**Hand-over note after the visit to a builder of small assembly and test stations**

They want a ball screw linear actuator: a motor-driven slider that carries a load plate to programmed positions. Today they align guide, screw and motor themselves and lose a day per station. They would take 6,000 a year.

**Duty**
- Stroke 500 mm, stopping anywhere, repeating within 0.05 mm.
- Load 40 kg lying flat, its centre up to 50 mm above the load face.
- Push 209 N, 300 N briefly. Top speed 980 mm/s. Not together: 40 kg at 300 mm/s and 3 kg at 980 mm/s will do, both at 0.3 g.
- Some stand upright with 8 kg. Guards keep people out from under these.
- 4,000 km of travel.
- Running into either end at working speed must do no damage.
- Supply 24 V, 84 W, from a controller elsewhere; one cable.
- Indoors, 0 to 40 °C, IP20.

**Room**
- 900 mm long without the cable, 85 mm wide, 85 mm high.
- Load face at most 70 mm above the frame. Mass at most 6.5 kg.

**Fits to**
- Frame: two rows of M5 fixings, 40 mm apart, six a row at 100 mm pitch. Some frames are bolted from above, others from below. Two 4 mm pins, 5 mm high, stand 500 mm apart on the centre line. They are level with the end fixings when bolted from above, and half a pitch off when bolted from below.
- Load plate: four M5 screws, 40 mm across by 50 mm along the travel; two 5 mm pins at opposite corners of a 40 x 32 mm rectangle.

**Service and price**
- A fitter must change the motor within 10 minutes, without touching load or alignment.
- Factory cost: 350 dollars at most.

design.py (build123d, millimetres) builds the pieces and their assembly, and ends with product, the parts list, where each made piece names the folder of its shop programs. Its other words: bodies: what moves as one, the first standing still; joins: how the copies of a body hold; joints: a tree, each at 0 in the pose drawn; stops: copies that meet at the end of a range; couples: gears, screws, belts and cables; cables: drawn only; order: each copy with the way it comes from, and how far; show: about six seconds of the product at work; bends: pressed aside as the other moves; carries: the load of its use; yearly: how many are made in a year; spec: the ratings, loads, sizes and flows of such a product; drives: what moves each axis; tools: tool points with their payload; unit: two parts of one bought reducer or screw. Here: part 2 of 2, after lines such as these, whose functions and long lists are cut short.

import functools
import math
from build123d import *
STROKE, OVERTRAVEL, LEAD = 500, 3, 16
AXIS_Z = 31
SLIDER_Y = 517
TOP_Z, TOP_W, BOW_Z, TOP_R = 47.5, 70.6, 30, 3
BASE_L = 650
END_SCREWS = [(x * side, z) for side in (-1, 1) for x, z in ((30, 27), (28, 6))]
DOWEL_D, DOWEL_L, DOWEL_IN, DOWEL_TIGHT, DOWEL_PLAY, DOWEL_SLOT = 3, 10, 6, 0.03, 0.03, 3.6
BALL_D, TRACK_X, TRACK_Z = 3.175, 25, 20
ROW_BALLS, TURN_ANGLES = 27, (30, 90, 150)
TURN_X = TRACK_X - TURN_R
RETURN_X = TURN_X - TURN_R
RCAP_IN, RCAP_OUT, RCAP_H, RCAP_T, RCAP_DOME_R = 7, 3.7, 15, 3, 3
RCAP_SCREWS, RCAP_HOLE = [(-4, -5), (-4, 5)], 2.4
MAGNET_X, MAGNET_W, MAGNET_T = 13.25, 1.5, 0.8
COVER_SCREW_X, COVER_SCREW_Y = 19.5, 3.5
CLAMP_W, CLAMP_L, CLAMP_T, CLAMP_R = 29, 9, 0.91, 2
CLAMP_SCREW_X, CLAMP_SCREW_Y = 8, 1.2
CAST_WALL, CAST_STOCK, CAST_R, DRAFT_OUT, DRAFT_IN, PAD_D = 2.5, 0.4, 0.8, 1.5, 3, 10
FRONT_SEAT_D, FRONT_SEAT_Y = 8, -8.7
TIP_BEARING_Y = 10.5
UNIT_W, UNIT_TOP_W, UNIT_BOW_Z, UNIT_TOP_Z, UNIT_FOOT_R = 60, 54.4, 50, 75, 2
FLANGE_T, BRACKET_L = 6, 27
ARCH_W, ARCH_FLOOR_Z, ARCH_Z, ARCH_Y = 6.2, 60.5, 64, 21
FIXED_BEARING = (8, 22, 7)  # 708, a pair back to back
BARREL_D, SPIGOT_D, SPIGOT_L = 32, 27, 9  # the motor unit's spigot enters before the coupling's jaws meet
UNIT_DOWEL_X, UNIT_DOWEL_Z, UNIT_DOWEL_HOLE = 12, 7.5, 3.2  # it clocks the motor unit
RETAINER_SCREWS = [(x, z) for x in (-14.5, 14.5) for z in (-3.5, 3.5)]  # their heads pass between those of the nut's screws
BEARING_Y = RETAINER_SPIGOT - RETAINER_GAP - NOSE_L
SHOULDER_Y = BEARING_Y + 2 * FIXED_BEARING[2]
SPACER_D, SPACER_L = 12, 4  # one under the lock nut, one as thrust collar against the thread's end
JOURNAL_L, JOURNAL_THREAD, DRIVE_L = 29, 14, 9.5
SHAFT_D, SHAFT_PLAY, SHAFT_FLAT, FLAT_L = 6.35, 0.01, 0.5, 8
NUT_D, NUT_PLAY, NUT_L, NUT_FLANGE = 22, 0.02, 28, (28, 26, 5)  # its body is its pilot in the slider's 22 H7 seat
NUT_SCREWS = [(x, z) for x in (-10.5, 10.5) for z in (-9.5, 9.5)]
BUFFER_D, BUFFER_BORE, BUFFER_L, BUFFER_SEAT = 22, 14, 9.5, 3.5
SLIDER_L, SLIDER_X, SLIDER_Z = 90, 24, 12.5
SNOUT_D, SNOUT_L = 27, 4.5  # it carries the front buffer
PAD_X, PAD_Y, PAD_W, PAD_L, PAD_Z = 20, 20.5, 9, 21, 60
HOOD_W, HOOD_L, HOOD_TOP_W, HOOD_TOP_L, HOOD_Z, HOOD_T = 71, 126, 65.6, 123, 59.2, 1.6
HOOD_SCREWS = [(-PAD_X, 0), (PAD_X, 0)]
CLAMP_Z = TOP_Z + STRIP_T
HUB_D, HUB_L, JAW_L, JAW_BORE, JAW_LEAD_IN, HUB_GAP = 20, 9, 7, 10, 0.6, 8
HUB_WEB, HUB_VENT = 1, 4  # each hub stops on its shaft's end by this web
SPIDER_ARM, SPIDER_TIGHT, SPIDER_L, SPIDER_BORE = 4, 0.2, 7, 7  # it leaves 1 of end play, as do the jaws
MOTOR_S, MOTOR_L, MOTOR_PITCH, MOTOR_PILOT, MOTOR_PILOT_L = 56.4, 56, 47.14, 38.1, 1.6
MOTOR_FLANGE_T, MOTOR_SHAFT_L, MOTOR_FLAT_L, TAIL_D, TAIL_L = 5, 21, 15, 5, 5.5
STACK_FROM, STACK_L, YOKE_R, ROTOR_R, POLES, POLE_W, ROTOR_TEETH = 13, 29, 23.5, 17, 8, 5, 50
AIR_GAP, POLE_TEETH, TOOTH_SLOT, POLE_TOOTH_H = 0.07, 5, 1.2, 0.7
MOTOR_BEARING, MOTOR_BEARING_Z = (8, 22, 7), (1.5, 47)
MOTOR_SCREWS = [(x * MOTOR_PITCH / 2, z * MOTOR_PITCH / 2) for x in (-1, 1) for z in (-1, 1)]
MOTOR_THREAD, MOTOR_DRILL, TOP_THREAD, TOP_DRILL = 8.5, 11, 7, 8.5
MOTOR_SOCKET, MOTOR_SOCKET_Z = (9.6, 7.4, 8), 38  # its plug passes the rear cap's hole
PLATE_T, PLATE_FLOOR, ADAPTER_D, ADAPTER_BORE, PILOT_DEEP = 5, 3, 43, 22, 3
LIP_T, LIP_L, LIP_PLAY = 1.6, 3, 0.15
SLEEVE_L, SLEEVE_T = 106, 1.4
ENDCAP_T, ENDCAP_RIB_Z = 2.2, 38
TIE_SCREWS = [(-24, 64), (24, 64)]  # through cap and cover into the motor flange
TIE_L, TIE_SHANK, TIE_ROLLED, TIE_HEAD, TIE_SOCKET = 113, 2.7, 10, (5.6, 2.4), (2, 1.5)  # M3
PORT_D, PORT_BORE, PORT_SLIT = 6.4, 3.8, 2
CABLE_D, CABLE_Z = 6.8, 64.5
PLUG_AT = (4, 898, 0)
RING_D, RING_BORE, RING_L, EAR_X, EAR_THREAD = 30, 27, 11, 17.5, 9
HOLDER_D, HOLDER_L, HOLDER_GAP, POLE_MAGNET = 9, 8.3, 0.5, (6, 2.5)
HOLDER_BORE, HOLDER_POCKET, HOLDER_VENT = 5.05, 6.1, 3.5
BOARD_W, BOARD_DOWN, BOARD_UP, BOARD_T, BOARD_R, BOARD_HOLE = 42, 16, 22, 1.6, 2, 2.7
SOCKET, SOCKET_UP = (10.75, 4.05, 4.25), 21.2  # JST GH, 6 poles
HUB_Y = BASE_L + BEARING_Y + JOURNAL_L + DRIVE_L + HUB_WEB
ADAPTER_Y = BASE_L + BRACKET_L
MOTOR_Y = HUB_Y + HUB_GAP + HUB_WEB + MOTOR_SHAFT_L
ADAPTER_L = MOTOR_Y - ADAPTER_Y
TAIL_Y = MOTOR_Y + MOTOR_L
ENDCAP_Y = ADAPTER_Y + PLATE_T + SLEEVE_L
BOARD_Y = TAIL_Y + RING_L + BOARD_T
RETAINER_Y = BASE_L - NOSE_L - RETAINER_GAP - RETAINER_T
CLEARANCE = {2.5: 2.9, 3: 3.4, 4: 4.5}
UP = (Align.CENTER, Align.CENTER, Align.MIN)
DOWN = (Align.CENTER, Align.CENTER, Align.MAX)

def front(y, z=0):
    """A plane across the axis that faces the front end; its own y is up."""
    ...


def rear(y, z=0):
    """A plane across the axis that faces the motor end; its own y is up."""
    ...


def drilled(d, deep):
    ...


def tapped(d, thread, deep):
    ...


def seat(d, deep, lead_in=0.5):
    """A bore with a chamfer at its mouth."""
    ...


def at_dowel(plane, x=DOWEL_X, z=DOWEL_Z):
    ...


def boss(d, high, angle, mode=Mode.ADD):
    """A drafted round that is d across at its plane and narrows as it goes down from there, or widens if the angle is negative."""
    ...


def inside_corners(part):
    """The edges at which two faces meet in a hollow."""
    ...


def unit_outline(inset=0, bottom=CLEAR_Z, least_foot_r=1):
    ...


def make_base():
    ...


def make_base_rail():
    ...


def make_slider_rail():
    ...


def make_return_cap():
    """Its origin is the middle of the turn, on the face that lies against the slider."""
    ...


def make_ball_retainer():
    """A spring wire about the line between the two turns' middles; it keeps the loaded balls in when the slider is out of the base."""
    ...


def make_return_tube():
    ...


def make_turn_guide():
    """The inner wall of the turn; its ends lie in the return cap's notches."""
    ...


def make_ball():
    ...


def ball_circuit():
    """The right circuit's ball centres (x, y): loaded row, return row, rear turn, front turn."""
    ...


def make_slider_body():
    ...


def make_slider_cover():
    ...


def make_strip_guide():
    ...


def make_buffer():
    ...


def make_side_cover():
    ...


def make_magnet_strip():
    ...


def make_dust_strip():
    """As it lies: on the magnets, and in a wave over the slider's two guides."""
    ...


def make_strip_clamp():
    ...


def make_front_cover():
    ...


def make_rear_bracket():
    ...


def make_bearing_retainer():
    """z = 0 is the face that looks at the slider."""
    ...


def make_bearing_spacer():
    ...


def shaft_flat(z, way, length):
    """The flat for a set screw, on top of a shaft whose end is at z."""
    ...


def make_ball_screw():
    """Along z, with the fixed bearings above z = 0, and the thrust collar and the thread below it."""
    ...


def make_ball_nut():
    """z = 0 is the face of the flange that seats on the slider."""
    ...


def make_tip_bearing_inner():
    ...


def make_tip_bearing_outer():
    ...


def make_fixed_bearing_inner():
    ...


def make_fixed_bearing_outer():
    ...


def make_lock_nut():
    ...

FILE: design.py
def set_screw_planes(reach=HUB_D / 2, on_flat=0):
    """On a hub: the first set screw bears on the shaft's flat, the second stands square to it."""
    return [Plane((0, reach - on_flat, HUB_L / 2), z_dir=(0, 1, 0)), Plane((reach, 0, HUB_L / 2), z_dir=(1, 0, 0))]


def make_coupling_hub():
    with BuildPart() as hub:
        Cylinder(HUB_D / 2, HUB_L + JAW_L, align=UP)
        chamfer(hub.edges().filter_by(GeomType.CIRCLE), 0.5)
        with BuildSketch(Plane.XY.offset(HUB_L)):
            Circle(HUB_D)
            with PolarLocations(0, 2), Locations((SPIDER_ARM / 2, SPIDER_ARM / 2)):
                Rectangle(HUB_D, HUB_D, align=Align.MIN, mode=Mode.SUBTRACT)
            Circle(JAW_BORE / 2)
        extrude(amount=JAW_L, mode=Mode.SUBTRACT)
        with BuildSketch(Plane.XZ, Plane.YZ), Locations((0, HUB_L + JAW_L - JAW_LEAD_IN)):  # lead-ins on the jaws' flanks
            Trapezoid(SPIDER_ARM + 4 * JAW_LEAD_IN, 2 * JAW_LEAD_IN, 45, rotation=180, align=(Align.CENTER, Align.MAX))
        extrude(amount=HUB_D, both=True, mode=Mode.SUBTRACT)
        with Locations(Plane.XY.rotated((180, 0, 0))):
            seat(SHAFT_D, HUB_L - HUB_WEB, 0.4)
            drilled(HUB_VENT, HUB_L)
        with Locations(*set_screw_planes()):
            drilled(3, HUB_D / 2)
    return hub.part


def make_coupling_spider():
    with BuildPart() as spider:
        with BuildSketch():
            with PolarLocations(0, 2, angular_range=180):
                Rectangle(HUB_D, SPIDER_ARM + SPIDER_TIGHT)
            Circle(JAW_BORE / 2 - 0.2)
            Circle(HUB_D / 2 - 0.2, mode=Mode.INTERSECT)
            Circle(SPIDER_BORE / 2, mode=Mode.SUBTRACT)
        extrude(amount=SPIDER_L)
        chamfer([e for e in spider.edges().filter_by(GeomType.LINE) if e.bounding_box().size.Z < 0.01], 0.4)
    return spider.part


# ---------------------------------------------------------------- motor unit


def motor_screws():
    return [(x, AXIS_Z + z) for x, z in MOTOR_SCREWS]


def ports(grow=0):
    """Where the motor cover's two screw ports stand in from its flanks."""
    with BuildSketch() as outline:
        with Locations(*[(x + math.copysign(5, x), z) for x, z in TIE_SCREWS]):
            SlotCenterToCenter(10, PORT_D + 2 * grow)
    return outline.sketch


@functools.cache
def motor_flange_casting():
    """y = 0 is the face that seats on the rear bracket."""
    back = ADAPTER_L + CAST_STOCK
    high = back - PLATE_FLOOR
    with BuildPart() as casting:
        extrude(front(PLATE_T) * unit_outline(), amount=PLATE_T + CAST_STOCK, taper=1)
        extrude(rear(PLATE_T) * unit_outline(SLEEVE_T + LIP_PLAY), amount=LIP_L, taper=2)
        with BuildSketch(front(PLATE_T + LIP_L)):  # cored out, but for the tie bolts' threads
            add(unit_outline(SLEEVE_T + LIP_PLAY + LIP_T, least_foot_r=5))
            with Locations(*[(x + math.copysign(5, x), z) for x, z in TIE_SCREWS]):
                RectangleRounded(PORT_D + 14.4, UNIT_TOP_Z - UNIT_BOW_Z - 5, 3, mode=Mode.SUBTRACT)
        extrude(amount=LIP_L + PLATE_T - PLATE_FLOOR, taper=DRAFT_IN, mode=Mode.SUBTRACT)
        with Locations(rear(back)):
            with Locations((0, AXIS_Z)):
                boss(ADAPTER_D, high, -DRAFT_OUT)
            with Locations(*motor_screws()):
                boss(8, high, -1)
        with BuildSketch(rear(PLATE_FLOOR, AXIS_Z)):  # ribs from the barrel to the four bosses
            with PolarLocations(0, 2, 45, 180):
                Rectangle(MOTOR_PITCH * math.sqrt(2), 3.2)
        extrude(amount=high, taper=1)
        with Locations(rear(TOP_DRILL + 3, ARCH_Z)):
            boss(7, TOP_DRILL + 3 - PLATE_FLOOR, -2)
        ledge = max(casting.faces().filter_by(Plane.XZ), key=lambda face: face.bounding_box().size.X)  # the cover's seat stays sharp
        fillet([e for e in inside_corners(casting.part) if e not in ledge.edges()], 0.5)
        extrude(front(PLATE_T + LIP_L) * ports(0.6), amount=LIP_L, taper=DRAFT_IN, mode=Mode.SUBTRACT)
        with Locations(front(-SPIGOT_L - CAST_STOCK, AXIS_Z)):
            boss(SPIGOT_D + 2 * CAST_STOCK, SPIGOT_L, -DRAFT_OUT)
            boss(ADAPTER_BORE + 1, SPIGOT_L + CAST_STOCK + PLATE_FLOOR, DRAFT_IN, Mode.SUBTRACT)
        with BuildPart(mode=Mode.SUBTRACT) as core:
            with Locations(rear(back, AXIS_Z)):
                boss(MOTOR_PILOT - 2 * CAST_STOCK, high, 2)
            fillet(core.edges().group_by(Axis.Y)[0], CAST_R)
    return casting.part


def make_motor_flange():
    with BuildPart() as flange:
        add(motor_flange_casting())
        split(bisect_by=rear(ADAPTER_L), keep=Keep.BOTTOM)
        with BuildPart(mode=Mode.SUBTRACT):  # the seat is faced and the spigot cut to size
            with Locations(front(0, AXIS_Z)):
                Box(2 * UNIT_W, 2 * UNIT_TOP_Z, 2 * SPIGOT_L, align=UP)
            with BuildPart(mode=Mode.SUBTRACT) as spigot:
                with Locations(front(0, AXIS_Z)):
                    Cylinder(SPIGOT_D / 2 - 0.02, SPIGOT_L, align=UP)
                chamfer(spigot.edges().group_by(Axis.Y)[0], 0.5)
        with Locations(front(0)):
            with Locations((UNIT_DOWEL_X, UNIT_DOWEL_Z)):
                seat(UNIT_DOWEL_HOLE, PLATE_FLOOR, 0.4)
            with Locations(*TIE_SCREWS):
                drilled(3, PLATE_T)
            with Locations((0, ARCH_Z)):
                tapped(3, TOP_THREAD, TOP_DRILL)
        with Locations(rear(ADAPTER_L)):
            with Locations((0, AXIS_Z)):
                seat(MOTOR_PILOT + 0.05, PILOT_DEEP)  # NEMA 23 pilot
            with Locations(*motor_screws()):
                tapped(4, MOTOR_THREAD, MOTOR_DRILL)
    return flange.part


def motor_outline(relieved=True):
    with BuildSketch() as outline:
        Rectangle(MOTOR_S, MOTOR_S)
        chamfer(outline.vertices(), 4)
        if relieved:
            with PolarLocations(MOTOR_PITCH / math.sqrt(2) + 5, 4, 45):
                SlotCenterToCenter(10, 9.6, mode=Mode.SUBTRACT)
    return outline.sketch


def make_motor_front_bell():
    """The motor's pieces lie along z, with its flange's face at z = 0 and its body above."""
    with BuildPart() as bell:
        extrude(motor_outline(False), amount=MOTOR_FLANGE_T)
        extrude(motor_outline(), amount=STACK_FROM)
        Cylinder(MOTOR_PILOT / 2, MOTOR_PILOT_L, align=DOWN)
        with Locations((0, 0, STACK_FROM)):
            drilled(2 * YOKE_R, 4.5)
            drilled(MOTOR_BEARING[1], STACK_FROM - MOTOR_BEARING_Z[0])
            Hole(MOTOR_BEARING[0] / 2 + 1)
        with Locations(*MOTOR_SCREWS):
            Hole(CLEARANCE[4] / 2 + 0.3, MOTOR_FLANGE_T)
    return bell.part


def socket_mouth(size, deep):
    """A keyed pocket with a window for its plug's latch, sunk from the current plane."""
    Box(size[0] - 1.6, size[1] - 1.6, deep, align=DOWN, mode=Mode.SUBTRACT)
    with Locations((0, size[1] / 2 - 0.5, -1)):
        Box(3.2, 1.2, 1.2, align=DOWN, mode=Mode.SUBTRACT)


def plug(size, deep, out):
    """z = 0 is its socket's mouth."""
    with BuildPart() as housing:
        Box(size[0] - 1.7, size[1] - 1.7, deep, align=DOWN)
        chamfer(housing.edges().group_by(Axis.Z)[0], 0.3)
        Box(size[0] - 0.6, size[1] - 0.6, out, align=UP)
        with BuildSketch(Plane.YZ):  # the latch, on one side only, keys it
            Polygon((size[1] / 2 - 0.9, -2.15), (size[1] / 2 - 0.45, -1.05), (size[1] / 2 - 0.9, -1.05), align=None)
        extrude(amount=1.5, both=True)
    return housing.part


def make_motor_rear_bell():
    start = STACK_FROM + STACK_L
    with BuildPart() as bell:
        extrude(Plane.XY.offset(start) * motor_outline(), amount=MOTOR_L - start)
        with Locations((0, 0, MOTOR_L)):
            Cylinder(RING_BORE / 2 - 0.15, 1.5, align=UP)
            Cylinder(HOLDER_D / 2 + 1, 1.5, align=UP, mode=Mode.SUBTRACT)
            Hole(TAIL_D / 2 + 1)
        with Locations((0, 0, start)):
            Cylinder(YOKE_R, 4, align=UP, mode=Mode.SUBTRACT)
            Cylinder(MOTOR_BEARING[1] / 2, MOTOR_BEARING_Z[1] + MOTOR_BEARING[2] - start, align=UP, mode=Mode.SUBTRACT)
        with Locations((-EAR_X, 0, MOTOR_L), (EAR_X, 0, MOTOR_L)):
            drilled(2.5, EAR_THREAD)
    return bell.part


def make_motor_socket():
    """z = 0 is its mouth."""
    with BuildPart() as socket:
        Box(*MOTOR_SOCKET, align=DOWN)
        socket_mouth(MOTOR_SOCKET, 5.5)
    return socket.part


def make_motor_plug():
    return plug(MOTOR_SOCKET, 5.5, 5)


def make_motor_stator():
    span = POLE_TEETH * 360 / ROTOR_TEETH
    with BuildPart() as stator:
        with BuildSketch(Plane.XY.offset(STACK_FROM)):
            add(motor_outline())
            with BuildSketch(mode=Mode.SUBTRACT):  # the slots between the poles
                Circle(YOKE_R)
                Circle(ROTOR_R + 1.7, mode=Mode.SUBTRACT)
                with PolarLocations(ROTOR_R + 1, POLES, 180 / POLES):
                    Rectangle(4, 2.4)
                with PolarLocations(YOKE_R - 2, POLES):
                    Rectangle(8, POLE_W, mode=Mode.SUBTRACT)
            Circle(ROTOR_R + AIR_GAP, mode=Mode.SUBTRACT)
            with PolarLocations(0, POLES), PolarLocations(ROTOR_R + AIR_GAP, POLE_TEETH + 1, -span / 2, span, endpoint=True):  # each pole has teeth at the rotor's pitch
                Rectangle(2 * POLE_TOOTH_H, TOOTH_SLOT, mode=Mode.SUBTRACT)
        extrude(amount=STACK_L)
    return stator.part


def make_motor_coil():
    with BuildPart() as coil:
        with BuildSketch(Plane((ROTOR_R + 1.8, 0, STACK_FROM + STACK_L / 2), x_dir=(0, 1, 0), z_dir=(1, 0, 0))):
            RectangleRounded(POLE_W + 6.8, STACK_L + 6.8, 3.4)
            Rectangle(POLE_W, STACK_L, mode=Mode.SUBTRACT)
        extrude(amount=3.8)
    return coil.part


def make_motor_rotor():
    cup = (STACK_L - 3) / 2
    with BuildPart() as rotor:
        Cylinder((SHAFT_D - SHAFT_PLAY) / 2, MOTOR_SHAFT_L, align=DOWN)
        Cylinder(MOTOR_BEARING[0] / 2, MOTOR_BEARING_Z[1] + MOTOR_BEARING[2], align=UP)
        Cylinder(TAIL_D / 2, MOTOR_L + TAIL_L, align=UP)
        ends = rotor.edges().filter_by(GeomType.CIRCLE).sort_by(Axis.Z)
        chamfer([ends[0], ends[-1]], 0.4)
        shaft_flat(-MOTOR_SHAFT_L, -1, MOTOR_FLAT_L)
        with Locations((0, 0, STACK_FROM)):  # the magnet lies between two toothed cups, half a tooth apart
            Cylinder(ROTOR_R - 2, STACK_L, align=UP)
        for start, turn in ((STACK_FROM, 0), (STACK_FROM + STACK_L - cup, 180 / ROTOR_TEETH)):
            with BuildSketch(Plane.XY.offset(start)):
                Circle(ROTOR_R)
                with PolarLocations(ROTOR_R, ROTOR_TEETH, turn):
                    Rectangle(1.8, TOOTH_SLOT, mode=Mode.SUBTRACT)
            extrude(amount=cup)
    return rotor.part


def make_motor_bearing():
    bore, outside, width = MOTOR_BEARING
    with BuildPart() as bearing:
        Cylinder(outside / 2, width, align=UP)
        Hole(bore / 2 + 0.02)
        with BuildSketch(Plane.XY, Plane.XY.offset(width)):  # shields
            Circle(outside / 2 - 2)
            Circle(bore / 2 + 2, mode=Mode.SUBTRACT)
        extrude(amount=0.3, both=True, mode=Mode.SUBTRACT)
    return bearing.part


def make_magnet_holder():
    with BuildPart() as holder:
        Cylinder(HOLDER_D / 2, HOLDER_L, align=UP)
        chamfer(holder.edges().filter_by(GeomType.CIRCLE), 0.3)
        with Locations(Plane.XY.rotated((180, 0, 0))):
            seat(HOLDER_BORE, TAIL_L - HOLDER_GAP, 0.3)  # it stops on the shaft's end
            drilled(HOLDER_VENT, HOLDER_L)
        with Locations((0, 0, HOLDER_L)):
            seat(HOLDER_POCKET, POLE_MAGNET[1], 0.3)
    return holder.part


def make_encoder_magnet():
    with BuildPart() as magnet:
        Cylinder(POLE_MAGNET[0] / 2, POLE_MAGNET[1], align=UP)
        chamfer(magnet.edges().filter_by(GeomType.CIRCLE), 0.15)
    return magnet.part


def make_encoder_housing():
    """It centres on the motor's rear boss, sets the sensor's air gap and keeps dust out."""
    with BuildPart() as housing:
        with BuildSketch() as outline:
            Circle(RING_D / 2 + 0.2)
            SlotCenterToCenter(2 * EAR_X, 6.2)
            fillet([v for v in outline.vertices() if abs(v.Y) > 1 and abs(v.X) < RING_D / 2], 1)
        extrude(amount=RING_L, taper=1)
        Cone(RING_BORE / 2, RING_BORE / 2 - 0.15, RING_L, align=UP, mode=Mode.SUBTRACT)
        with GridLocations(2 * EAR_X, 0, 2, 1):
            Cone(CLEARANCE[2.5] / 2 + 0.15, CLEARANCE[2.5] / 2, RING_L, align=UP, mode=Mode.SUBTRACT)
    return housing.part


def make_encoder_board():
    with BuildPart() as board:
        with BuildSketch():
            with Locations((0, -BOARD_DOWN)):
                RectangleRounded(BOARD_W, BOARD_DOWN + BOARD_UP, BOARD_R, align=(Align.CENTER, Align.MIN))
            with GridLocations(2 * EAR_X, 0, 2, 1):
                Circle(BOARD_HOLE / 2, mode=Mode.SUBTRACT)
        extrude(amount=BOARD_T)
    return board.part


def make_encoder_socket():
    """z = 0 is its mouth."""
    size = (SOCKET[0], SOCKET[2], SOCKET[1])
    with BuildPart() as socket:
        Box(*size, align=DOWN)
        socket_mouth(size, 3.2)
    return socket.part


def make_encoder_plug():
    return plug((SOCKET[0], SOCKET[2]), 3.2, 2.5)


def motor_cover_section():
    with BuildSketch() as section:
        add(unit_outline())
        with BuildSketch(mode=Mode.SUBTRACT):
            add(unit_outline(SLEEVE_T))
            add(ports(), mode=Mode.SUBTRACT)
            with Locations(*TIE_SCREWS):
                Circle(PORT_BORE / 2)
            with Locations((0, TIE_SCREWS[0][1])):
                Rectangle(2 * TIE_SCREWS[1][0], PORT_SLIT)
    return section.sketch


def make_motor_cover():
    with BuildPart() as cover:
        extrude(rear(0) * motor_cover_section(), amount=SLEEVE_L)
    return cover.part


def make_rear_cap():
    """y = 0 is the face that lies on the motor cover."""
    with BuildPart() as cap:
        extrude(rear(0) * unit_outline(-0.1), amount=ENDCAP_T, taper=2)
        fillet(cap.faces().sort_by(Axis.Y)[-1].edges(), 0.8)
        with BuildPart():  # lip and rib
            extrude(front(0) * unit_outline(SLEEVE_T + LIP_PLAY), amount=LIP_L, taper=2)
            with BuildPart(mode=Mode.SUBTRACT):
                extrude(rear(-LIP_L) * unit_outline(SLEEVE_T + LIP_PLAY + LIP_T - 0.2), amount=LIP_L, taper=2)
                with BuildSketch(front(0, ENDCAP_RIB_Z)):
                    Rectangle(UNIT_W, 1.3)
                extrude(amount=LIP_L, taper=1, mode=Mode.SUBTRACT)
        floors = [f for f in cap.faces().filter_by(Plane.XZ) if abs(f.center().Y) < 0.01 and f.bounding_box().size.X < UNIT_W - 1]
        fillet([e for f in floors for e in f.edges()], 0.6)
        extrude(rear(-LIP_L) * ports(0.6), amount=LIP_L, taper=2, mode=Mode.SUBTRACT)
        with Locations(rear(ENDCAP_T)), Locations(*TIE_SCREWS):
            drilled(CLEARANCE[3] + 0.2, ENDCAP_T)
        with BuildSketch(rear(0, CABLE_Z)):  # the strain relief bushing's cut-out
            Circle(BUSH_HOLE / 2)
            Rectangle(BUSH_HOLE, BUSH_FLATS, mode=Mode.INTERSECT)
        extrude(amount=ENDCAP_T, mode=Mode.SUBTRACT)
    return cap.part


def make_tie_bolt():
    """z = 0 is the underside of its head."""
    head, high = TIE_HEAD
    with BuildPart() as bolt:
        Cylinder(head / 2, high, align=UP)
        fillet(bolt.edges().group_by(Axis.Z)[-1], high / 2)
        Cylinder(TIE_SHANK / 2, TIE_L, align=DOWN)
        with Locations((0, 0, -TIE_L)):
            Cylinder(1.5, TIE_ROLLED, align=UP)
        add(hexagon_socket(TIE_SOCKET[0], high, TIE_SOCKET[1]), mode=Mode.SUBTRACT)
    return bolt.part


def make_cable_plug():
    """The 12-pole plug for the controller's lead; it lies on the floor, and the cable enters at x = 0."""
    with BuildPart() as housing:
        with Locations((-10, 0, 0)):
            Box(20, 16, 9, align=(Align.MAX, Align.CENTER, Align.MIN))
        fillet(housing.edges().filter_by(Axis.X), 1)
        with Locations(Plane((-10, 0, 4.5), z_dir=(1, 0, 0))):
            Cone(4.4, CABLE_D / 2 + 0.3, 10, align=UP)
        with Locations((-24, 0, 9)):  # latch and key
            Box(9, 4, 1.5, align=UP)
        with Locations(Plane((-30, 0, 4.5), x_dir=(0, 1, 0), z_dir=(-1, 0, 0))), GridLocations(2.2, 3, 6, 2):
            Box(1.3, 1.3, 5, align=DOWN, mode=Mode.SUBTRACT)
    return housing.part


# ---------------------------------------------------------------- standard parts

BUSH_HOLE = 12  # panel hole, diameter
BUSH_FLATS = 10.8  # panel hole, across its two flats
BUSH_PANEL = 2.4  # thickest panel; the thinnest is 0.8
BUSH_HEAD = 15  # head, largest width
BUSH_HEAD_T = 6.4  # head stands out from the panel
BUSH_LENGTH = 16  # length in all
BUSH_CORD_W = 6.8  # cord width
BUSH_CORD_H = 6.8  # cord height; equal to the width if round


def make_cable_bushing():
    tail, corner = BUSH_LENGTH - BUSH_HEAD_T, min(BUSH_CORD_W, BUSH_CORD_H) / 2 - 0.01
    with BuildPart() as bushing:
        Cylinder(BUSH_HOLE / 2 - 0.1, BUSH_PANEL + 0.1, align=(Align.CENTER, Align.CENTER, Align.MAX))
        with Locations((0, 0, -tail)):
            Cone(BUSH_HOLE / 2 - 0.9, BUSH_HOLE / 2 + 0.5, tail - BUSH_PANEL - 0.1, align=(Align.CENTER, Align.CENTER, Align.MIN))  # snaps behind the panel
        Box(2 * BUSH_HOLE, BUSH_FLATS - 0.2, 2 * BUSH_LENGTH, mode=Mode.INTERSECT)
        with BuildSketch():
            Circle(BUSH_HEAD / 2)
            Rectangle(BUSH_HEAD, BUSH_FLATS + 2.4, mode=Mode.INTERSECT)
        extrude(amount=BUSH_HEAD_T)
        fillet(bushing.faces().sort_by(Axis.Z)[-1].edges(), 0.8)
        with BuildSketch(Plane.XY.offset(-tail)):
            RectangleRounded(BUSH_CORD_W, BUSH_CORD_H, corner)
        extrude(amount=BUSH_LENGTH, mode=Mode.SUBTRACT)
        for y, z in ((0.5, -tail), (-0.5, -0.35 * tail), (0.5, 0.4 * BUSH_HEAD_T)):
            with BuildSketch(Plane.XY.offset(z)):
                with Locations((0, y)):
                    RectangleRounded(BUSH_CORD_W, BUSH_CORD_H, corner)
            extrude(amount=0.4 * tail, mode=Mode.SUBTRACT)  # what stays between are the ridges that bend and grip the cord
        with Locations((0, 0, -tail)):
            Box(2 * BUSH_HOLE, 0.3, tail, align=(Align.CENTER, Align.CENTER, Align.MIN), mode=Mode.SUBTRACT)  # split between the halves
        with Locations((0, 0, 0)):
            Box(BUSH_HEAD, 0.3, BUSH_HEAD_T, align=(Align.MAX, Align.CENTER, Align.MIN), mode=Mode.SUBTRACT)  # the other side of the head is the hinge
    return bushing.part


CLIP_T = 0.7  # ring thickness
CLIP_LUG = 2.7  # height of the lugs, across the ring
CLIP_B = 1.3  # ring's width opposite the gap
CLIP_HOLE = 1.2  # plier holes
CLIP_WIDE = 2.4  # width of a lug, along the ring
CLIP_GROOVE = 5.7  # groove diameter
CLIP_GAP = 1.5  # gap between the lugs, fitted

def make_circlip():
    inner = CLIP_GROOVE / 2  # it sits on the groove's floor
    across = CLIP_GAP / 2 + CLIP_WIDE / 2  # from the middle to a plier hole
    with BuildPart() as ring:
        with BuildSketch() as flat:
            with Locations((0, 0.2 * CLIP_B)):
                Circle(inner + 0.8 * CLIP_B)  # off centre: the ring thins towards its lugs
            with Locations((-across, -0.6 * inner), (across, -0.6 * inner)):
                Rectangle(CLIP_WIDE, inner + CLIP_LUG, align=(Align.CENTER, Align.MAX))
            Circle(inner + CLIP_LUG, mode=Mode.INTERSECT)
            Circle(inner, mode=Mode.SUBTRACT)
            Rectangle(CLIP_GAP, inner + 2 * CLIP_LUG, align=(Align.CENTER, Align.MAX), mode=Mode.SUBTRACT)
            fillet(flat.vertices(), 0.15 * CLIP_B)
            down = math.sqrt((inner + CLIP_LUG - CLIP_HOLE) ** 2 - across**2)
            with Locations((-across, -down), (across, -down)):
                Circle(CLIP_HOLE / 2, mode=Mode.SUBTRACT)  # for the pliers
        extrude(amount=CLIP_T)
    return ring.part


SOCKET_HEADS = {3: (5.5, 2.5), 4: (7, 3)}  # ISO 4762: head, key
PAN_HEADS = {2: (4, 1.6), 2.5: (5, 2.1), 3: (5.6, 2.4)}  # ISO 7045: head, height


def shank(d, length):
    with BuildPart() as pin:
        Cylinder(d / 2, length, align=DOWN)
        chamfer(pin.edges().group_by(Axis.Z)[0], 0.12 * d)
    return pin.part


def hexagon_socket(key, z, deep):
    with BuildPart() as socket:
        with BuildSketch(Plane.XY.offset(z)):
            RegularPolygon(key / 2, 6, major_radius=False)
        extrude(amount=-deep)
    return socket.part


def socket_screw(d, length):
    head, key = SOCKET_HEADS[d]
    with BuildPart() as screw:
        Cylinder(head / 2, d, align=UP)
        chamfer(screw.edges().group_by(Axis.Z)[-1], 0.09 * d)
        add(shank(d, length))
        add(hexagon_socket(key, d, 0.55 * d), mode=Mode.SUBTRACT)
    return screw.part


def pan_screw(d, length):
    head, high = PAN_HEADS[d]
    with BuildPart() as screw:
        Cylinder(head / 2, high, align=UP)
        fillet(screw.edges().group_by(Axis.Z)[-1], 0.5 * high)
        add(shank(d, length))
        with BuildPart(mode=Mode.SUBTRACT):  # cross recess
            with Locations((0, 0, high)):
                with PolarLocations(0, 2, angular_range=180):
                    Box(d + 1, 0.24 * d, high, align=DOWN)
                Cone(0.15 * d, 0.53 * d, 0.65 * high, align=DOWN, mode=Mode.INTERSECT)
    return screw.part


def make_end_screw():
    return socket_screw(4, 16)


def make_motor_screw():
    return socket_screw(4, 12)


def make_nut_screw():
    return socket_screw(3, 12)


def make_retainer_screw():
    return socket_screw(3, 14)


def make_cover_screw():
    return pan_screw(3, 6)


def make_return_cap_screw():
    return pan_screw(2, 8)


def make_board_screw():
    return pan_screw(2.5, 20)


def make_slider_cover_screw():
    with BuildPart() as screw:
        Cone(1.25, 2.8, 1.55, align=DOWN)
        add(shank(2.5, 10))
        add(hexagon_socket(1.5, 0, 1.1), mode=Mode.SUBTRACT)
    return screw.part


def make_set_screw():
    with BuildPart() as screw:
        add(shank(3, 6))
        add(hexagon_socket(1.5, 0, 2), mode=Mode.SUBTRACT)
    return screw.part


def make_dowel():
    with BuildPart() as dowel:
        Cylinder(DOWEL_D / 2, DOWEL_L, align=UP)
        chamfer(dowel.edges().filter_by(GeomType.CIRCLE), 0.3)
    return dowel.part


# ---------------------------------------------------------------- assembly


def spots(plane, points):
    return [Location(plane) * Pos(*point) for point in points]


def axial(y):
    """On the screw's axis, with z towards the motor end."""
    return Location(rear(y, AXIS_Z))


def facing(y):
    """On the screw's axis, with z towards the front end."""
    return Location(front(y, AXIS_Z))


if __name__ == "__main__":
    base_rail, slider_rail, return_cap, turn_guide, ball = make_base_rail(), make_slider_rail(), make_return_cap(), make_turn_guide(), make_ball()
    side_cover, magnet_strip, strip_clamp, strip_guide, buffer = make_side_cover(), make_magnet_strip(), make_strip_clamp(), make_strip_guide(), make_buffer()
    fixed_inner, fixed_outer, hub, coil, motor_bearing = make_fixed_bearing_inner(), make_fixed_bearing_outer(), make_coupling_hub(), make_motor_coil(), make_motor_bearing()
    end_screw, motor_screw, nut_screw, retainer_screw, cover_screw = make_end_screw(), make_motor_screw(), make_nut_screw(), make_retainer_screw(), make_cover_screw()
    return_cap_screw, board_screw, tie_bolt = make_return_cap_screw(), make_board_screw(), make_tie_bolt()
    slider_cover_screw, set_screw, dowel = make_slider_cover_screw(), make_set_screw(), make_dowel()
    ball_retainer, return_tube, bearing_spacer = make_ball_retainer(), make_return_tube(), make_bearing_spacer()

    middle, slider = Pos(0, BASE_L / 2), Pos(0, SLIDER_Y)
    sides, flanks = [Rot(0, 0, 0), Rot(0, 0, 180)], [Rot(180, 0, 0), Rot(0, 0, 0)]
    turns = [slider * flip * Pos(TURN_X, SLIDER_L / 2) for flip in (Pos(0, 0, TRACK_Z) * Rot(*r) for r in ((0, 0, 0), (180, 0, 0), (0, 0, 180), (0, 180, 0)))]
    ends = [Pos(0, 0, 0), Pos(0, BASE_L) * Rot(0, 0, 180)]
    bearings = [axial(BASE_L + BEARING_Y + k * FIXED_BEARING[2]) for k in range(2)]
    dowels = [at_dowel(front(0)), at_dowel(rear(BASE_L)), at_dowel(rear(ADAPTER_Y), UNIT_DOWEL_X, UNIT_DOWEL_Z)]
    hubs = [axial(HUB_Y - HUB_L), facing(HUB_Y + HUB_GAP + HUB_L)]
    motor = axial(MOTOR_Y)
    motor_socket = motor * Pos(0, (MOTOR_S + MOTOR_SOCKET[1]) / 2, MOTOR_SOCKET_Z + MOTOR_SOCKET[2])
    encoder_socket = Pos(0, BOARD_Y - BOARD_T - SOCKET[2] / 2, AXIS_Z + SOCKET_UP) * Rot(0, 0, 180)

    assembly = Compound(children=[
        Location() * make_base(),  # Base-1
        *[middle * side * Pos(TRACK_X, 0, TRACK_Z) * flank * base_rail for side in sides for flank in flanks],  # Base rail
        *[place * Pos(0, 0, -DOWEL_IN) * dowel for place in dowels],  # Dowel
        *[end * side_cover for end in ends],  # Side cover
        *[middle * side * Pos(MAGNET_X, 0, TOP_Z) * magnet_strip for side in sides],  # Magnet strip
        Location() * make_dust_strip(),  # Dust strip-1
        *[end * Pos(0, CLAMP_SCREW_Y, CLAMP_Z) * strip_clamp for end in ends],  # Strip clamp
        *[end * Pos(x, COVER_SCREW_Y, TOP_Z) * cover_screw for end in ends for x in (-COVER_SCREW_X, COVER_SCREW_X)],  # Cover screw
        *[end * Pos(x, CLAMP_SCREW_Y, CLAMP_Z + CLAMP_T) * cover_screw for end in ends for x in (-CLAMP_SCREW_X, CLAMP_SCREW_X)],  # Clamp screw
        Location() * make_front_cover(),  # Front cover-1
        *[place * end_screw for place in spots(front(FRONT_SEAT_Y), END_SCREWS)],  # Front screw
        Pos(0, BASE_L) * make_rear_bracket(),  # Rear bracket-1
        *[place * end_screw for place in spots(rear(BASE_L + FLANGE_T), END_SCREWS)],  # Bracket screw
        slider * make_slider_body(),  # Slider body-1
        *[slider * side * Pos(TRACK_X, 0, TRACK_Z) * Rot(0, 0, 180) * flank * slider_rail for side in sides for flank in flanks],  # Slider rail
        *[slider * side * Pos(RETURN_X, 0, TRACK_Z) * Rot(90, 0, 0) * return_tube for side in sides],  # Return tube
        *[turn * return_cap for turn in turns],  # Return cap
        *[turn * turn_guide for turn in turns],  # Turn guide
        *[turn * Pos(x, RCAP_T, z) * Rot(-90, 0, 0) * return_cap_screw for turn in turns for x, z in RCAP_SCREWS],  # Return cap screw
        *[slider * side * Pos(x, y, TRACK_Z) * ball for side in sides for x, y in ball_circuit()],  # Guide ball
        *[slider * side * Pos(TURN_X, 0, TRACK_Z) * ball_retainer for side in sides],  # Ball retainer
        *[slider * side * strip_guide for side in sides],  # Strip guide
        slider * make_slider_cover(),  # Slider cover-1
        *[slider * Pos(x, y, HOOD_Z) * slider_cover_screw for x, y in HOOD_SCREWS],  # Slider cover screw
        facing(SLIDER_Y - SLIDER_L / 2 - SNOUT_L + BUFFER_SEAT) * buffer,  # Buffer-1
        facing(RETAINER_Y + BUFFER_SEAT) * buffer,  # Buffer-2
        axial(BASE_L + BEARING_Y) * make_ball_screw(),  # Ball screw-1
        axial(SLIDER_Y + SLIDER_L / 2) * make_ball_nut(),  # Ball nut-1
        *[place * nut_screw for place in spots(rear(SLIDER_Y + SLIDER_L / 2 + NUT_FLANGE[2], AXIS_Z), NUT_SCREWS)],  # Nut screw
        axial(TIP_BEARING_Y) * make_tip_bearing_inner(),  # Tip bearing inner ring-1
        axial(TIP_BEARING_Y) * make_tip_bearing_outer(),  # Tip bearing outer ring-1
        facing(TIP_BEARING_Y) * make_circlip(),  # Circlip-1
        *[place * fixed_inner for place in bearings],  # Fixed bearing inner ring
        *[place * fixed_outer for place in bearings],  # Fixed bearing outer ring
        axial(RETAINER_Y) * make_bearing_retainer(),  # Bearing retainer-1
        *[place * retainer_screw for place in spots(front(RETAINER_Y, AXIS_Z), RETAINER_SCREWS)],  # Retainer screw
        axial(BASE_L + SHOULDER_Y) * bearing_spacer,  # Bearing spacer-1
        facing(BASE_L + BEARING_Y) * bearing_spacer,  # Bearing spacer-2
        axial(BASE_L + SHOULDER_Y + SPACER_L) * make_lock_nut(),  # Lock nut-1
        *[place * hub for place in hubs],  # Coupling hub
        axial(HUB_Y + (HUB_GAP - SPIDER_L) / 2) * make_coupling_spider(),  # Coupling spider-1
        *[place * Location(plane) * set_screw for place in hubs for plane in set_screw_planes(SHAFT_D / 2 + 6, SHAFT_FLAT)],  # Set screw
        Pos(0, ADAPTER_Y) * make_motor_flange(),  # Motor flange-1
        Location(front(BASE_L + ARCH_Y, ARCH_Z)) * nut_screw,  # Top screw-1
        motor * make_motor_front_bell(),  # Motor front bell-1
        motor * make_motor_stator(),  # Motor stator-1
        *[motor * Rot(0, 0, k * 360 / POLES) * coil for k in range(POLES)],  # Motor coil
        motor * make_motor_rotor(),  # Motor rotor-1
        *[motor * Pos(0, 0, z) * motor_bearing for z in MOTOR_BEARING_Z],  # Motor bearing
        motor * make_motor_rear_bell(),  # Motor rear bell-1
        motor_socket * make_motor_socket(),  # Motor socket-1
        motor_socket * make_motor_plug(),  # Motor plug-1
        *[place * motor_screw for place in spots(rear(MOTOR_Y + MOTOR_FLANGE_T, AXIS_Z), MOTOR_SCREWS)],  # Motor screw
        axial(TAIL_Y + HOLDER_GAP) * make_magnet_holder(),  # Magnet holder-1
        axial(TAIL_Y + HOLDER_GAP + HOLDER_L - POLE_MAGNET[1]) * make_encoder_magnet(),  # Encoder magnet-1
        axial(TAIL_Y) * make_encoder_housing(),  # Encoder housing-1
        facing(BOARD_Y) * make_encoder_board(),  # Encoder board-1
        *[axial(BOARD_Y) * Pos(x, 0) * board_screw for x in (-EAR_X, EAR_X)],  # Board screw
        encoder_socket * make_encoder_socket(),  # Encoder socket-1
        encoder_socket * make_encoder_plug(),  # Encoder plug-1
        Pos(0, ADAPTER_Y + PLATE_T) * make_motor_cover(),  # Motor cover-1
        Pos(0, ENDCAP_Y) * make_rear_cap(),  # Rear cap-1
        *[place * tie_bolt for place in spots(rear(ENDCAP_Y + ENDCAP_T), TIE_SCREWS)],  # Tie bolt
        Location(rear(ENDCAP_Y + ENDCAP_T, CABLE_Z)) * make_cable_bushing(),  # Cable bushing-1
        Pos(*PLUG_AT) * make_cable_plug(),  # Cable plug-1
    ])


def copies(name, first, last=None):
    """Name-1 to Name-first, or Name-first to Name-last."""
    return [f"{name}-{k}" for k in (range(1, first + 1) if last is None else range(first, last + 1))]


def put(what, way, travel):
    return {"put": [what] if isinstance(what, str) else what, "from": way, "travel": travel}


def made(name, material, finish, **more):
    return {name: {"folder": name.lower().replace(" ", "_"), "material": material, "finish": finish, **more}}


def bought(name, material, finish, grams, **more):
    return {"bought": name, "material": material, "finish": finish, "grams": grams, **more}


def circuit(side, part):
    """The names of the balls of one circuit (0 right, 1 left) in one part of it."""
    counts = {"loaded": ROW_BALLS, "return": ROW_BALLS, "rear": len(TURN_ANGLES), "front": len(TURN_ANGLES)}
    first = side * sum(counts.values()) + sum(list(counts.values())[: list(counts).index(part)])
    return copies("Guide ball", first + 1, first + counts[part])


def loaded_cap(number, balls, way):
    """A return cap takes its three greased balls and its turn guide, and is screwed to the slider."""
    back = [-v for v in way]
    return [
        {"group": f"turn {number}", "steps": [{"put": [f"Return cap-{number}"]}, put(balls, back, 12), put(f"Turn guide-{number}", back, 8)]},
        put(f"@turn {number}", way, 15),
        put(copies("Return cap screw", 2 * number - 1, 2 * number), way, 15),
    ]


ABOVE, AHEAD, BEHIND, RIGHT, LEFT = [0, 0, 1], [0, -1, 0], [0, 1, 0], [1, 0, 0], [-1, 0, 0]
EXTRUDED, DIE_CAST, ACETAL = "aluminium 6063-T6", "aluminium A380", "acetal (POM)"
SLATE = "#474c54 paint"
SCREW_UNIT = "rolled ball screw and nut 12 x 16, four starts, C10, thread 624 long, 3.7 kN"
MOTOR_UNIT = "NEMA stepper motor 23, 56 x 56, D shaft 6.35, 24 V, 3.5 A, 0.5 ohm, 1.6 mH, 1.2 N m, with winding, socket, rear shaft and encoder seat to order"
FIXED_UNIT = "angular contact ball bearing 708, 8 x 22 x 7, matched pair"
MOTOR_PARTS = ["Motor front bell-1", "Motor stator-1", "Motor rotor-1", "Motor rear bell-1", "Motor socket-1", *copies("Motor coil", POLES), *copies("Motor bearing", 2)]
FRONT_END = BASE_L / 2 - STROKE / 2 - OVERTRAVEL - SLIDER_Y
REAR_END = BASE_L / 2 + STROKE / 2 + OVERTRAVEL - SLIDER_Y
BUSH_Y = ENDCAP_Y + ENDCAP_T + BUSH_HEAD_T - BUSH_LENGTH
MOTOR_PLUG_Y, ENCODER_PLUG_Y, LOOP_Y = MOTOR_Y + MOTOR_SOCKET_Z + MOTOR_SOCKET[2] + 5, BOARD_Y - BOARD_T - SOCKET[2] / 2, MOTOR_Y + 16

product = {
    "name": "Ball screw slider, 73 wide, 16 lead, 500 stroke",
    "yearly": 6000,
    "pieces": {
        **made("Base", EXTRUDED, "#a9ada2 anodised aluminium"),
        **made("Base rail", "bearing steel 100Cr6", "ground steel"),
        **made("Side cover", EXTRUDED, "#d3d8cb anodised aluminium"),
        **made("Dust strip", "stainless steel 430", "stainless steel", flexible=True),
        **made("Strip clamp", "stainless steel 304", "stainless steel"),
        **made("Front cover", DIE_CAST, SLATE),
        **made("Rear bracket", DIE_CAST, SLATE),
        **made("Slider body", EXTRUDED, "aluminium"),
        **made("Slider rail", "bearing steel 100Cr6", "ground steel"),
        **made("Return cap", ACETAL, "black plastic"),
        **made("Turn guide", ACETAL, "black plastic"),
        **made("Return tube", "stainless steel 304", "stainless steel"),
        **made("Ball retainer", "stainless spring steel 301", "stainless steel", flexible=True),
        **made("Strip guide", ACETAL, "black plastic"),
        **made("Slider cover", ACETAL, "#bfc4b2 plastic"),  # its shoes slide on the dust strip
        **made("Buffer", "TPU", "black rubber"),
        **made("Bearing retainer", "free-cutting steel 11SMnPb30", "blackened steel"),
        **made("Bearing spacer", "free-cutting steel 11SMnPb30", "blackened steel"),
        **made("Coupling hub", "aluminium 6061-T6", "aluminium"),
        **made("Coupling spider", "TPU", "#c8321e plastic"),
        **made("Motor flange", DIE_CAST, SLATE, threads=[{"male": False, "d": 3, "pitch": 0.5, "from": [x, PLATE_T, z], "to": [x, 0, z]} for x, z in TIE_SCREWS]),
        **made("Magnet holder", "brass C360", "brass"),
        **made("Encoder housing", "PBT-GF30", "black plastic"),
        **made("Encoder board", "FR4", "green"),
        **made("Motor cover", EXTRUDED, "#d3d6c0 anodised aluminium"),
        **made("Rear cap", "PC-ABS", "#474c54 plastic"),
        **made("Tie bolt", "bolt steel 23MnB4", "zinc steel", threads=[{"male": True, "d": 3, "pitch": 0.5, "from": [0, 0, -TIE_L], "to": [0, 0, TIE_ROLLED - TIE_L]}]),
        "Magnet strip": bought("rubber magnet strip 1.5 x 0.8, self-adhesive, cut to length", "rubber", "#4a4644 rubber", 2.8),
        "Ball screw": bought(SCREW_UNIT, "bearing steel", "bright steel", 485, threads=[{"male": True, "d": FIXED_BEARING[0], "pitch": 1, "from": [0, 0, JOURNAL_L], "to": [0, 0, JOURNAL_L - JOURNAL_THREAD]}]),
        "Ball nut": bought(SCREW_UNIT, "bearing steel", "grey steel", 76),
        "Guide ball": {"bought": f"BALL {BALL_D}"},
        "Tip bearing inner ring": {"bought": "BEARING 696"},
        "Tip bearing outer ring": {"bought": "BEARING 696"},
        "Fixed bearing inner ring": bought(FIXED_UNIT, "bearing steel", "ground steel", 3.5),
        "Fixed bearing outer ring": bought(FIXED_UNIT, "bearing steel", "ground steel", 8.5),
        "Circlip": bought("shaft circlip DIN 471 6 x 0.7, groove 5.7 x 0.8", "spring steel", "blackened spring steel", 0.143, flexible=True),
        "Lock nut": {"bought": "ISO10511 M8x1"},
        "Motor front bell": bought(MOTOR_UNIT, "die-cast aluminium", "aluminium", 78),
        "Motor stator": bought(MOTOR_UNIT, "laminated steel", "black paint", 285),
        "Motor coil": bought(MOTOR_UNIT, "copper", "copper", 7),
        "Motor rotor": bought(MOTOR_UNIT, "laminated steel", "ground steel", 178),
        "Motor bearing": bought(MOTOR_UNIT, "bearing steel", "ground steel", 12),
        "Motor rear bell": bought(MOTOR_UNIT, "die-cast aluminium", "aluminium", 82, threads=[
            {"male": False, "d": 2.5, "pitch": 0.45, "from": [x, 0, MOTOR_L], "to": [x, 0, MOTOR_L - EAR_THREAD]} for x in (-EAR_X, EAR_X)]),
        "Motor socket": bought(MOTOR_UNIT, "pa6", "white plastic", 0.6),
        "Motor plug": bought("crimp plug, 2 x 2 poles, 3.0 pitch, latching, 5 A", "pa6", "white plastic", 1),
        "Encoder magnet": {"bought": "MAGNET 6x2.5"},  # magnetised across its diameter
        "Encoder socket": bought("JST SM06B-GHS-TB socket, 6 poles, 1 A", "pa6", "ivory plastic", 0.3),
        "Encoder plug": bought("JST GHR-06V-S plug, 6 poles, 1 A", "pa6", "white plastic", 0.2),
        "Cable bushing": bought("strain relief bushing, hole 12 x 10.8, round cord 6.8", "pa6", "black plastic", 1.39),
        "Cable plug": bought("motor and encoder cable plug, 12 poles, keyed, 5 A", "pa6", "black plastic", 8),
        "Dowel": {"bought": f"ISO2338 {DOWEL_D}x{DOWEL_L}"},
        "Cover screw": {"bought": "ISO7045 M3x6", "finish": "stainless steel"},
        "Clamp screw": {"bought": "ISO7045 M3x6", "finish": "stainless steel"},
        "Front screw": {"bought": "ISO4762 M4x16", "finish": "nickel"},
        "Bracket screw": {"bought": "ISO4762 M4x16", "finish": "nickel"},
        "Return cap screw": {"bought": "ISO7045 M2x8"},
        "Slider cover screw": {"bought": "ISO10642 M2.5x10", "finish": "nickel"},
        "Nut screw": {"bought": "ISO4762 M3x12"},
        "Retainer screw": {"bought": "ISO4762 M3x14"},
        "Set screw": {"bought": "ISO4026 M3x6"},
        "Top screw": {"bought": "ISO4762 M3x12", "finish": "blackened steel"},
        "Motor screw": {"bought": "ISO4762 M4x12"},
        "Board screw": {"bought": "ISO7045 M2.5x20"},
    },
    "bodies": {
        "frame": ["Base-1"],
        "slider": [
            "Slider body-1", *copies("Slider rail", 4), *copies("Return cap", 4), *copies("Turn guide", 4), *copies("Return cap screw", 8),
            *copies("Guide ball", 2 * len(ball_circuit())), *copies("Strip guide", 2), "Slider cover-1", *copies("Slider cover screw", 2),
            *copies("Return tube", 2), *copies("Ball retainer", 2), "Buffer-1", "Ball nut-1", *copies("Nut screw", 4),
        ],
        "screw": [
            "Ball screw-1", "Tip bearing inner ring-1", "Circlip-1", *copies("Fixed bearing inner ring", 2), *copies("Bearing spacer", 2), "Lock nut-1",
            *copies("Coupling hub", 2), "Coupling spider-1", *copies("Set screw", 4), "Motor rotor-1", "Magnet holder-1", "Encoder magnet-1",
        ],
    },
    # Set screws, tie bolts and the screws of return caps, ball nut and retainer go in with thread locker, which is not listed
    "joins": [
        *[[rail_name, "Base-1", "press"] for rail_name in copies("Base rail", 4)],
        *[[rail_name, "Slider body-1", "press"] for rail_name in copies("Slider rail", 4)],
        *[[pin, "Base-1", "press"] for pin in copies("Dowel", 2)],
        ["Dowel-3", "Rear bracket-1", "press"],
        *[[f"Ball retainer-{k}", f"Return cap-{k + 1}", "snap"] for k in (1, 2)],  # hooked round the rear cap, it snaps over the front one
        *[[f"Magnet strip-{k}", f"Side cover-{k}", "glue"] for k in (1, 2)],
        *[["Dust strip-1", magnet, "magnet"] for magnet in copies("Magnet strip", 2)],
        ["Buffer-1", "Slider body-1", "press"],
        ["Buffer-2", "Bearing retainer-1", "press"],
        ["Tip bearing inner ring-1", "Ball screw-1", "press"],
        ["Magnet holder-1", "Motor rotor-1", "glue"],
        ["Encoder magnet-1", "Magnet holder-1", "glue"],
        ["Encoder socket-1", "Encoder board-1", "solder"],
        ["Encoder plug-1", "Encoder socket-1", "snap"],
        ["Motor plug-1", "Motor socket-1", "snap"],
        ["Cable bushing-1", "Rear cap-1", "snap"],
    ],
    "joints": [
        {"name": "slider", "type": "slide", "on": "frame", "moves": "slider", "at": [0, SLIDER_Y, TRACK_Z], "axis": BEHIND, "range": [FRONT_END, REAR_END]},
        {"name": "screw", "type": "hinge", "on": "frame", "moves": "screw", "at": [0, BASE_L, AXIS_Z], "axis": BEHIND},
    ],
    "stops": [
        {"joint": "slider", "at": FRONT_END, "between": ["Buffer-1", "Front cover-1"]},
        {"joint": "slider", "at": REAR_END, "between": ["Ball nut-1", "Buffer-2"]},
    ],
    "couples": [{"follows": "screw", "drive": "slider", "ratio": -360 / LEAD, "between": ["Ball screw-1", "Ball nut-1"], "unit": True}],
    # The dust strip stands still; its wave travels with the slider, whose guides lift it and whose cover lays it down again.
    "bends": [["Dust strip-1", lifter] for lifter in (*copies("Strip guide", 2), "Slider cover-1")],
    # Push and top speed don't come together. The closed-loop driver weakens the field from 200 mm/s up (3 A cancel the magnet's flux), so that
    # 24 V give about 60 W: 200 N at 280 mm/s, 130 N at 420, 73 N at 700 and 45 N at 980. At 0.3 g, with 5.5 kg for slider, screw and rotor and
    # 15 N of drag, that moves the full 40 kg (149 N) up to 360 mm/s, 14 kg at 700 and 4 kg at 980.
    "drives": [{"joint": "slider", "by": ["Motor stator-1", "Motor rotor-1"], "rated": 209, "peak": 300, "speed": 980, "brake": False}],
    "tools": [{"on": "Slider body-1", "at": [0, SLIDER_Y, PAD_Z], "payload_kg": 40}],
    "carries": [{"on": ["Slider body-1"], "newtons": 392}],
    # Supply, from the separate controller, which has the fuse and the current limit, through the 12-pole plug and the one cable:
    #   24 V, 3.5 A (4.2 A peak): its chopper drives the motor's two phases, 3.5 A each at most, by four 0.5 mm2 wires to the 5 A motor plug.
    #   5 V, 0.1 A: the encoder board, by the 6-pole plug, which brings back channels A and B as RS-422 pairs; the shield ends at the 12-pole plug.
    #   There is no brake, fan or home switch. The stop button's relay cuts the 24 V motor rail at the controller and leaves the 5 V on.
    # Each inner lead lies in a loop on top of the motor, with over 110 of slack: cap and cover draw off backwards with both plugs still in.
    "cables": [
        {"d": 3.4, "finish": "red plastic", "through": [
            ["frame", [0, MOTOR_PLUG_Y, AXIS_Z + (MOTOR_S + MOTOR_SOCKET[1]) / 2], BEHIND],
            ["frame", [10, MOTOR_PLUG_Y + 11, 66.7], [0.94, 0, 0.35]],
            ["frame", [20, MOTOR_PLUG_Y, 70.5], AHEAD],
            ["frame", [20, LOOP_Y, 70.5], AHEAD],
            ["frame", [9, LOOP_Y - 11, 70.5], LEFT],
            ["frame", [-2, LOOP_Y, 70.5], BEHIND],
            ["frame", [-2, MOTOR_PLUG_Y - 4, 70.5], BEHIND],
            ["frame", [0, BUSH_Y, CABLE_Z + 1.6], BEHIND]]},
        {"d": 2.4, "finish": "grey plastic", "through": [
            ["frame", [0, ENCODER_PLUG_Y, AXIS_Z + SOCKET_UP + 2.5], ABOVE],
            ["frame", [-8.5, ENCODER_PLUG_Y - 3, 63.5], [-0.94, -0.34, 0]],
            ["frame", [-18, ENCODER_PLUG_Y - 18, 61], AHEAD],
            ["frame", [-18, LOOP_Y - 5, 61], AHEAD],
            ["frame", [-12.5, LOOP_Y - 13, 66.5], [0.71, 0, 0.71]],
            ["frame", [-7, LOOP_Y - 5, 72], BEHIND],
            ["frame", [-7, MOTOR_PLUG_Y - 10, 70], BEHIND],
            ["frame", [-1.6, BUSH_Y, CABLE_Z - 1], BEHIND]]},
        {"d": CABLE_D, "finish": "black rubber", "through": [
            ["frame", [0, BUSH_Y, CABLE_Z], BEHIND],
            ["frame", [0, BUSH_Y + BUSH_LENGTH + 1, CABLE_Z], BEHIND],
            ["frame", [22.5, 830, 50], [0.55, 0.55, -0.63]],
            ["frame", [37, 856, 13], [0.15, 0.7, -0.7]],
            ["frame", [32, 884, 4], [-0.6, 0.8, 0]],
            ["frame", [*PLUG_AT[:2], 4.5], LEFT]]},
    ],
    "order": [
        {"put": ["Base-1"]},
        # The lower rails are laid in. A pair of rollers that runs down the channel presses the upper ones in, and seats all four on the grooves' floors.
        *[{"put": [f"Base rail-{k}"], "path": [[out, 0, 0], [0, 0, 30]]} for k, out in ((1, -8), (3, 8), (2, -8), (4, 8))],
        {"group": "carriage", "steps": [
            {"put": ["Slider body-1"]},
            *[put(f"Slider rail-{k}", way, 10) for k, way in ((1, RIGHT), (2, RIGHT), (3, LEFT), (4, LEFT))],
            *loaded_cap(2, circuit(0, "front"), AHEAD),
            *loaded_cap(3, circuit(1, "rear"), AHEAD),
            put(copies("Return tube", 2), BEHIND, SLIDER_L + 5),
            *[put(list(pair), BEHIND, SLIDER_L + 5) for pair in zip(circuit(0, "return"), circuit(1, "return")[::-1])],
            *loaded_cap(1, circuit(0, "rear"), BEHIND),
            *loaded_cap(4, circuit(1, "front"), BEHIND),
            *[put(circuit(side, "loaded")[first::2], way, 8) for side, way in enumerate((RIGHT, LEFT)) for first in (0, 1)],
            put("Ball retainer-1", RIGHT, 12),
            put("Ball retainer-2", LEFT, 12),
            put("Buffer-1", AHEAD, 15),
        ]},
        put("@carriage", BEHIND, 200),
        put("Dowel-1", AHEAD, 12),
        put("Dowel-2", BEHIND, 12),
        put(["Ball screw-1", "Ball nut-1"], BEHIND, BASE_L),
        put(copies("Nut screw", 4), BEHIND, 100),  # tightened for good while the rear is open; the nut now sets the screw's line
        put("Bearing spacer-2", BEHIND, 50),
        {"group": "bracket", "steps": [
            {"put": ["Rear bracket-1"]},
            put(["Fixed bearing inner ring-2", "Fixed bearing outer ring-2"], AHEAD, 25),
            put(["Fixed bearing inner ring-1", "Fixed bearing outer ring-1"], AHEAD, 15),
            put("Bearing retainer-1", AHEAD, 10),
            put(copies("Retainer screw", 4), AHEAD, 15),  # 0.5 N m each clamps the outer rings with ten times the peak thrust
            put("Buffer-2", AHEAD, 10),
            put("Dowel-3", BEHIND, 12),
        ]},
        put("@bracket", BEHIND, 65),
        put(copies("Bracket screw", 4), BEHIND, 45),  # with the slider run up to the bracket, which so centres on the screw
        put("Bearing spacer-1", BEHIND, 35),
        put("Lock nut-1", BEHIND, 30),
        put(["Tip bearing inner ring-1", "Tip bearing outer ring-1"], AHEAD, 25),
        put("Circlip-1", AHEAD, 20),
        put("Front cover-1", AHEAD, 25),
        put(copies("Front screw", 4), AHEAD, 25),  # likewise, with the slider run forward
        put("Coupling hub-1", BEHIND, 15),
        put("Set screw-1", ABOVE, 50),
        put("Set screw-2", LEFT, 40),
        put("Coupling spider-1", BEHIND, 12),
        {"group": "motor unit", "steps": [
            {"put": MOTOR_PARTS},
            put("Coupling hub-2", AHEAD, 15),
            put("Set screw-3", ABOVE, 15),
            put("Set screw-4", RIGHT, 15),
            put("Magnet holder-1", BEHIND, 10),
            put("Encoder magnet-1", BEHIND, 5),
            put("Encoder housing-1", BEHIND, 15),
            {"group": "board", "steps": [{"put": ["Encoder board-1"]}, put("Encoder socket-1", AHEAD, 8)]},
            put("@board", BEHIND, 10),
            put(copies("Board screw", 2), BEHIND, 25),
            put("Motor flange-1", AHEAD, 35),
            put(copies("Motor screw", 4), BEHIND, 80),
            put("Motor cover-1", BEHIND, SLEEVE_L + 5),
            put("Motor plug-1", BEHIND, 35),  # through the cover's open end, on the slack of the leads
            put("Encoder plug-1", ABOVE, 6),
            put("Rear cap-1", BEHIND, 12),
            put("Cable bushing-1", BEHIND, 15),
            put(copies("Tie bolt", 2), BEHIND, TIE_L + 5),  # 0.2 N m, as their heads bear on plastic
        ]},
        put("@motor unit", BEHIND, 30),  # with the flats of both shafts up, so that the jaws mesh
        put("Top screw-1", AHEAD, 30),  # 1 N m; the whole motor unit comes off with this one screw
        put("Cable plug-1", ABOVE, 15),  # it comes crimped to the cable
        {"group": "right cover", "steps": [{"put": ["Side cover-1"]}, put("Magnet strip-1", ABOVE, 5)]},
        put("@right cover", RIGHT, 30),
        {"group": "left cover", "steps": [{"put": ["Side cover-2"]}, put("Magnet strip-2", ABOVE, 5)]},
        put("@left cover", LEFT, 30),
        put(copies("Cover screw", 4), ABOVE, 15),
        put(copies("Strip guide", 2), ABOVE, 15),
        put("Dust strip-1", ABOVE, 20),
        put("Slider cover-1", ABOVE, 20),
        put(copies("Slider cover screw", 2), ABOVE, 15),
        put(copies("Strip clamp", 2), ABOVE, 10),
        put(copies("Clamp screw", 4), ABOVE, 15),  # the front pair first; the slider is run from there to the rear, which draws out the strip's slack
    ],
    "show": [
        {"move": {"slider": REAR_END - OVERTRAVEL}, "seconds": 0.7},
        {"move": {"slider": FRONT_END + OVERTRAVEL}, "seconds": 2},
        {"move": {"slider": FRONT_END + OVERTRAVEL + STROKE / 3}, "seconds": 1},
        {"move": {"slider": FRONT_END + OVERTRAVEL + 2 * STROKE / 3}, "seconds": 1},
        {"move": {"slider": 0}, "seconds": 1},
    ],
    # Screw and tracks are greased with the dust strip and the side covers off.
    "spec": {"grams": 5500, "volts": 24, "watts": 84, "ip": 20},
}
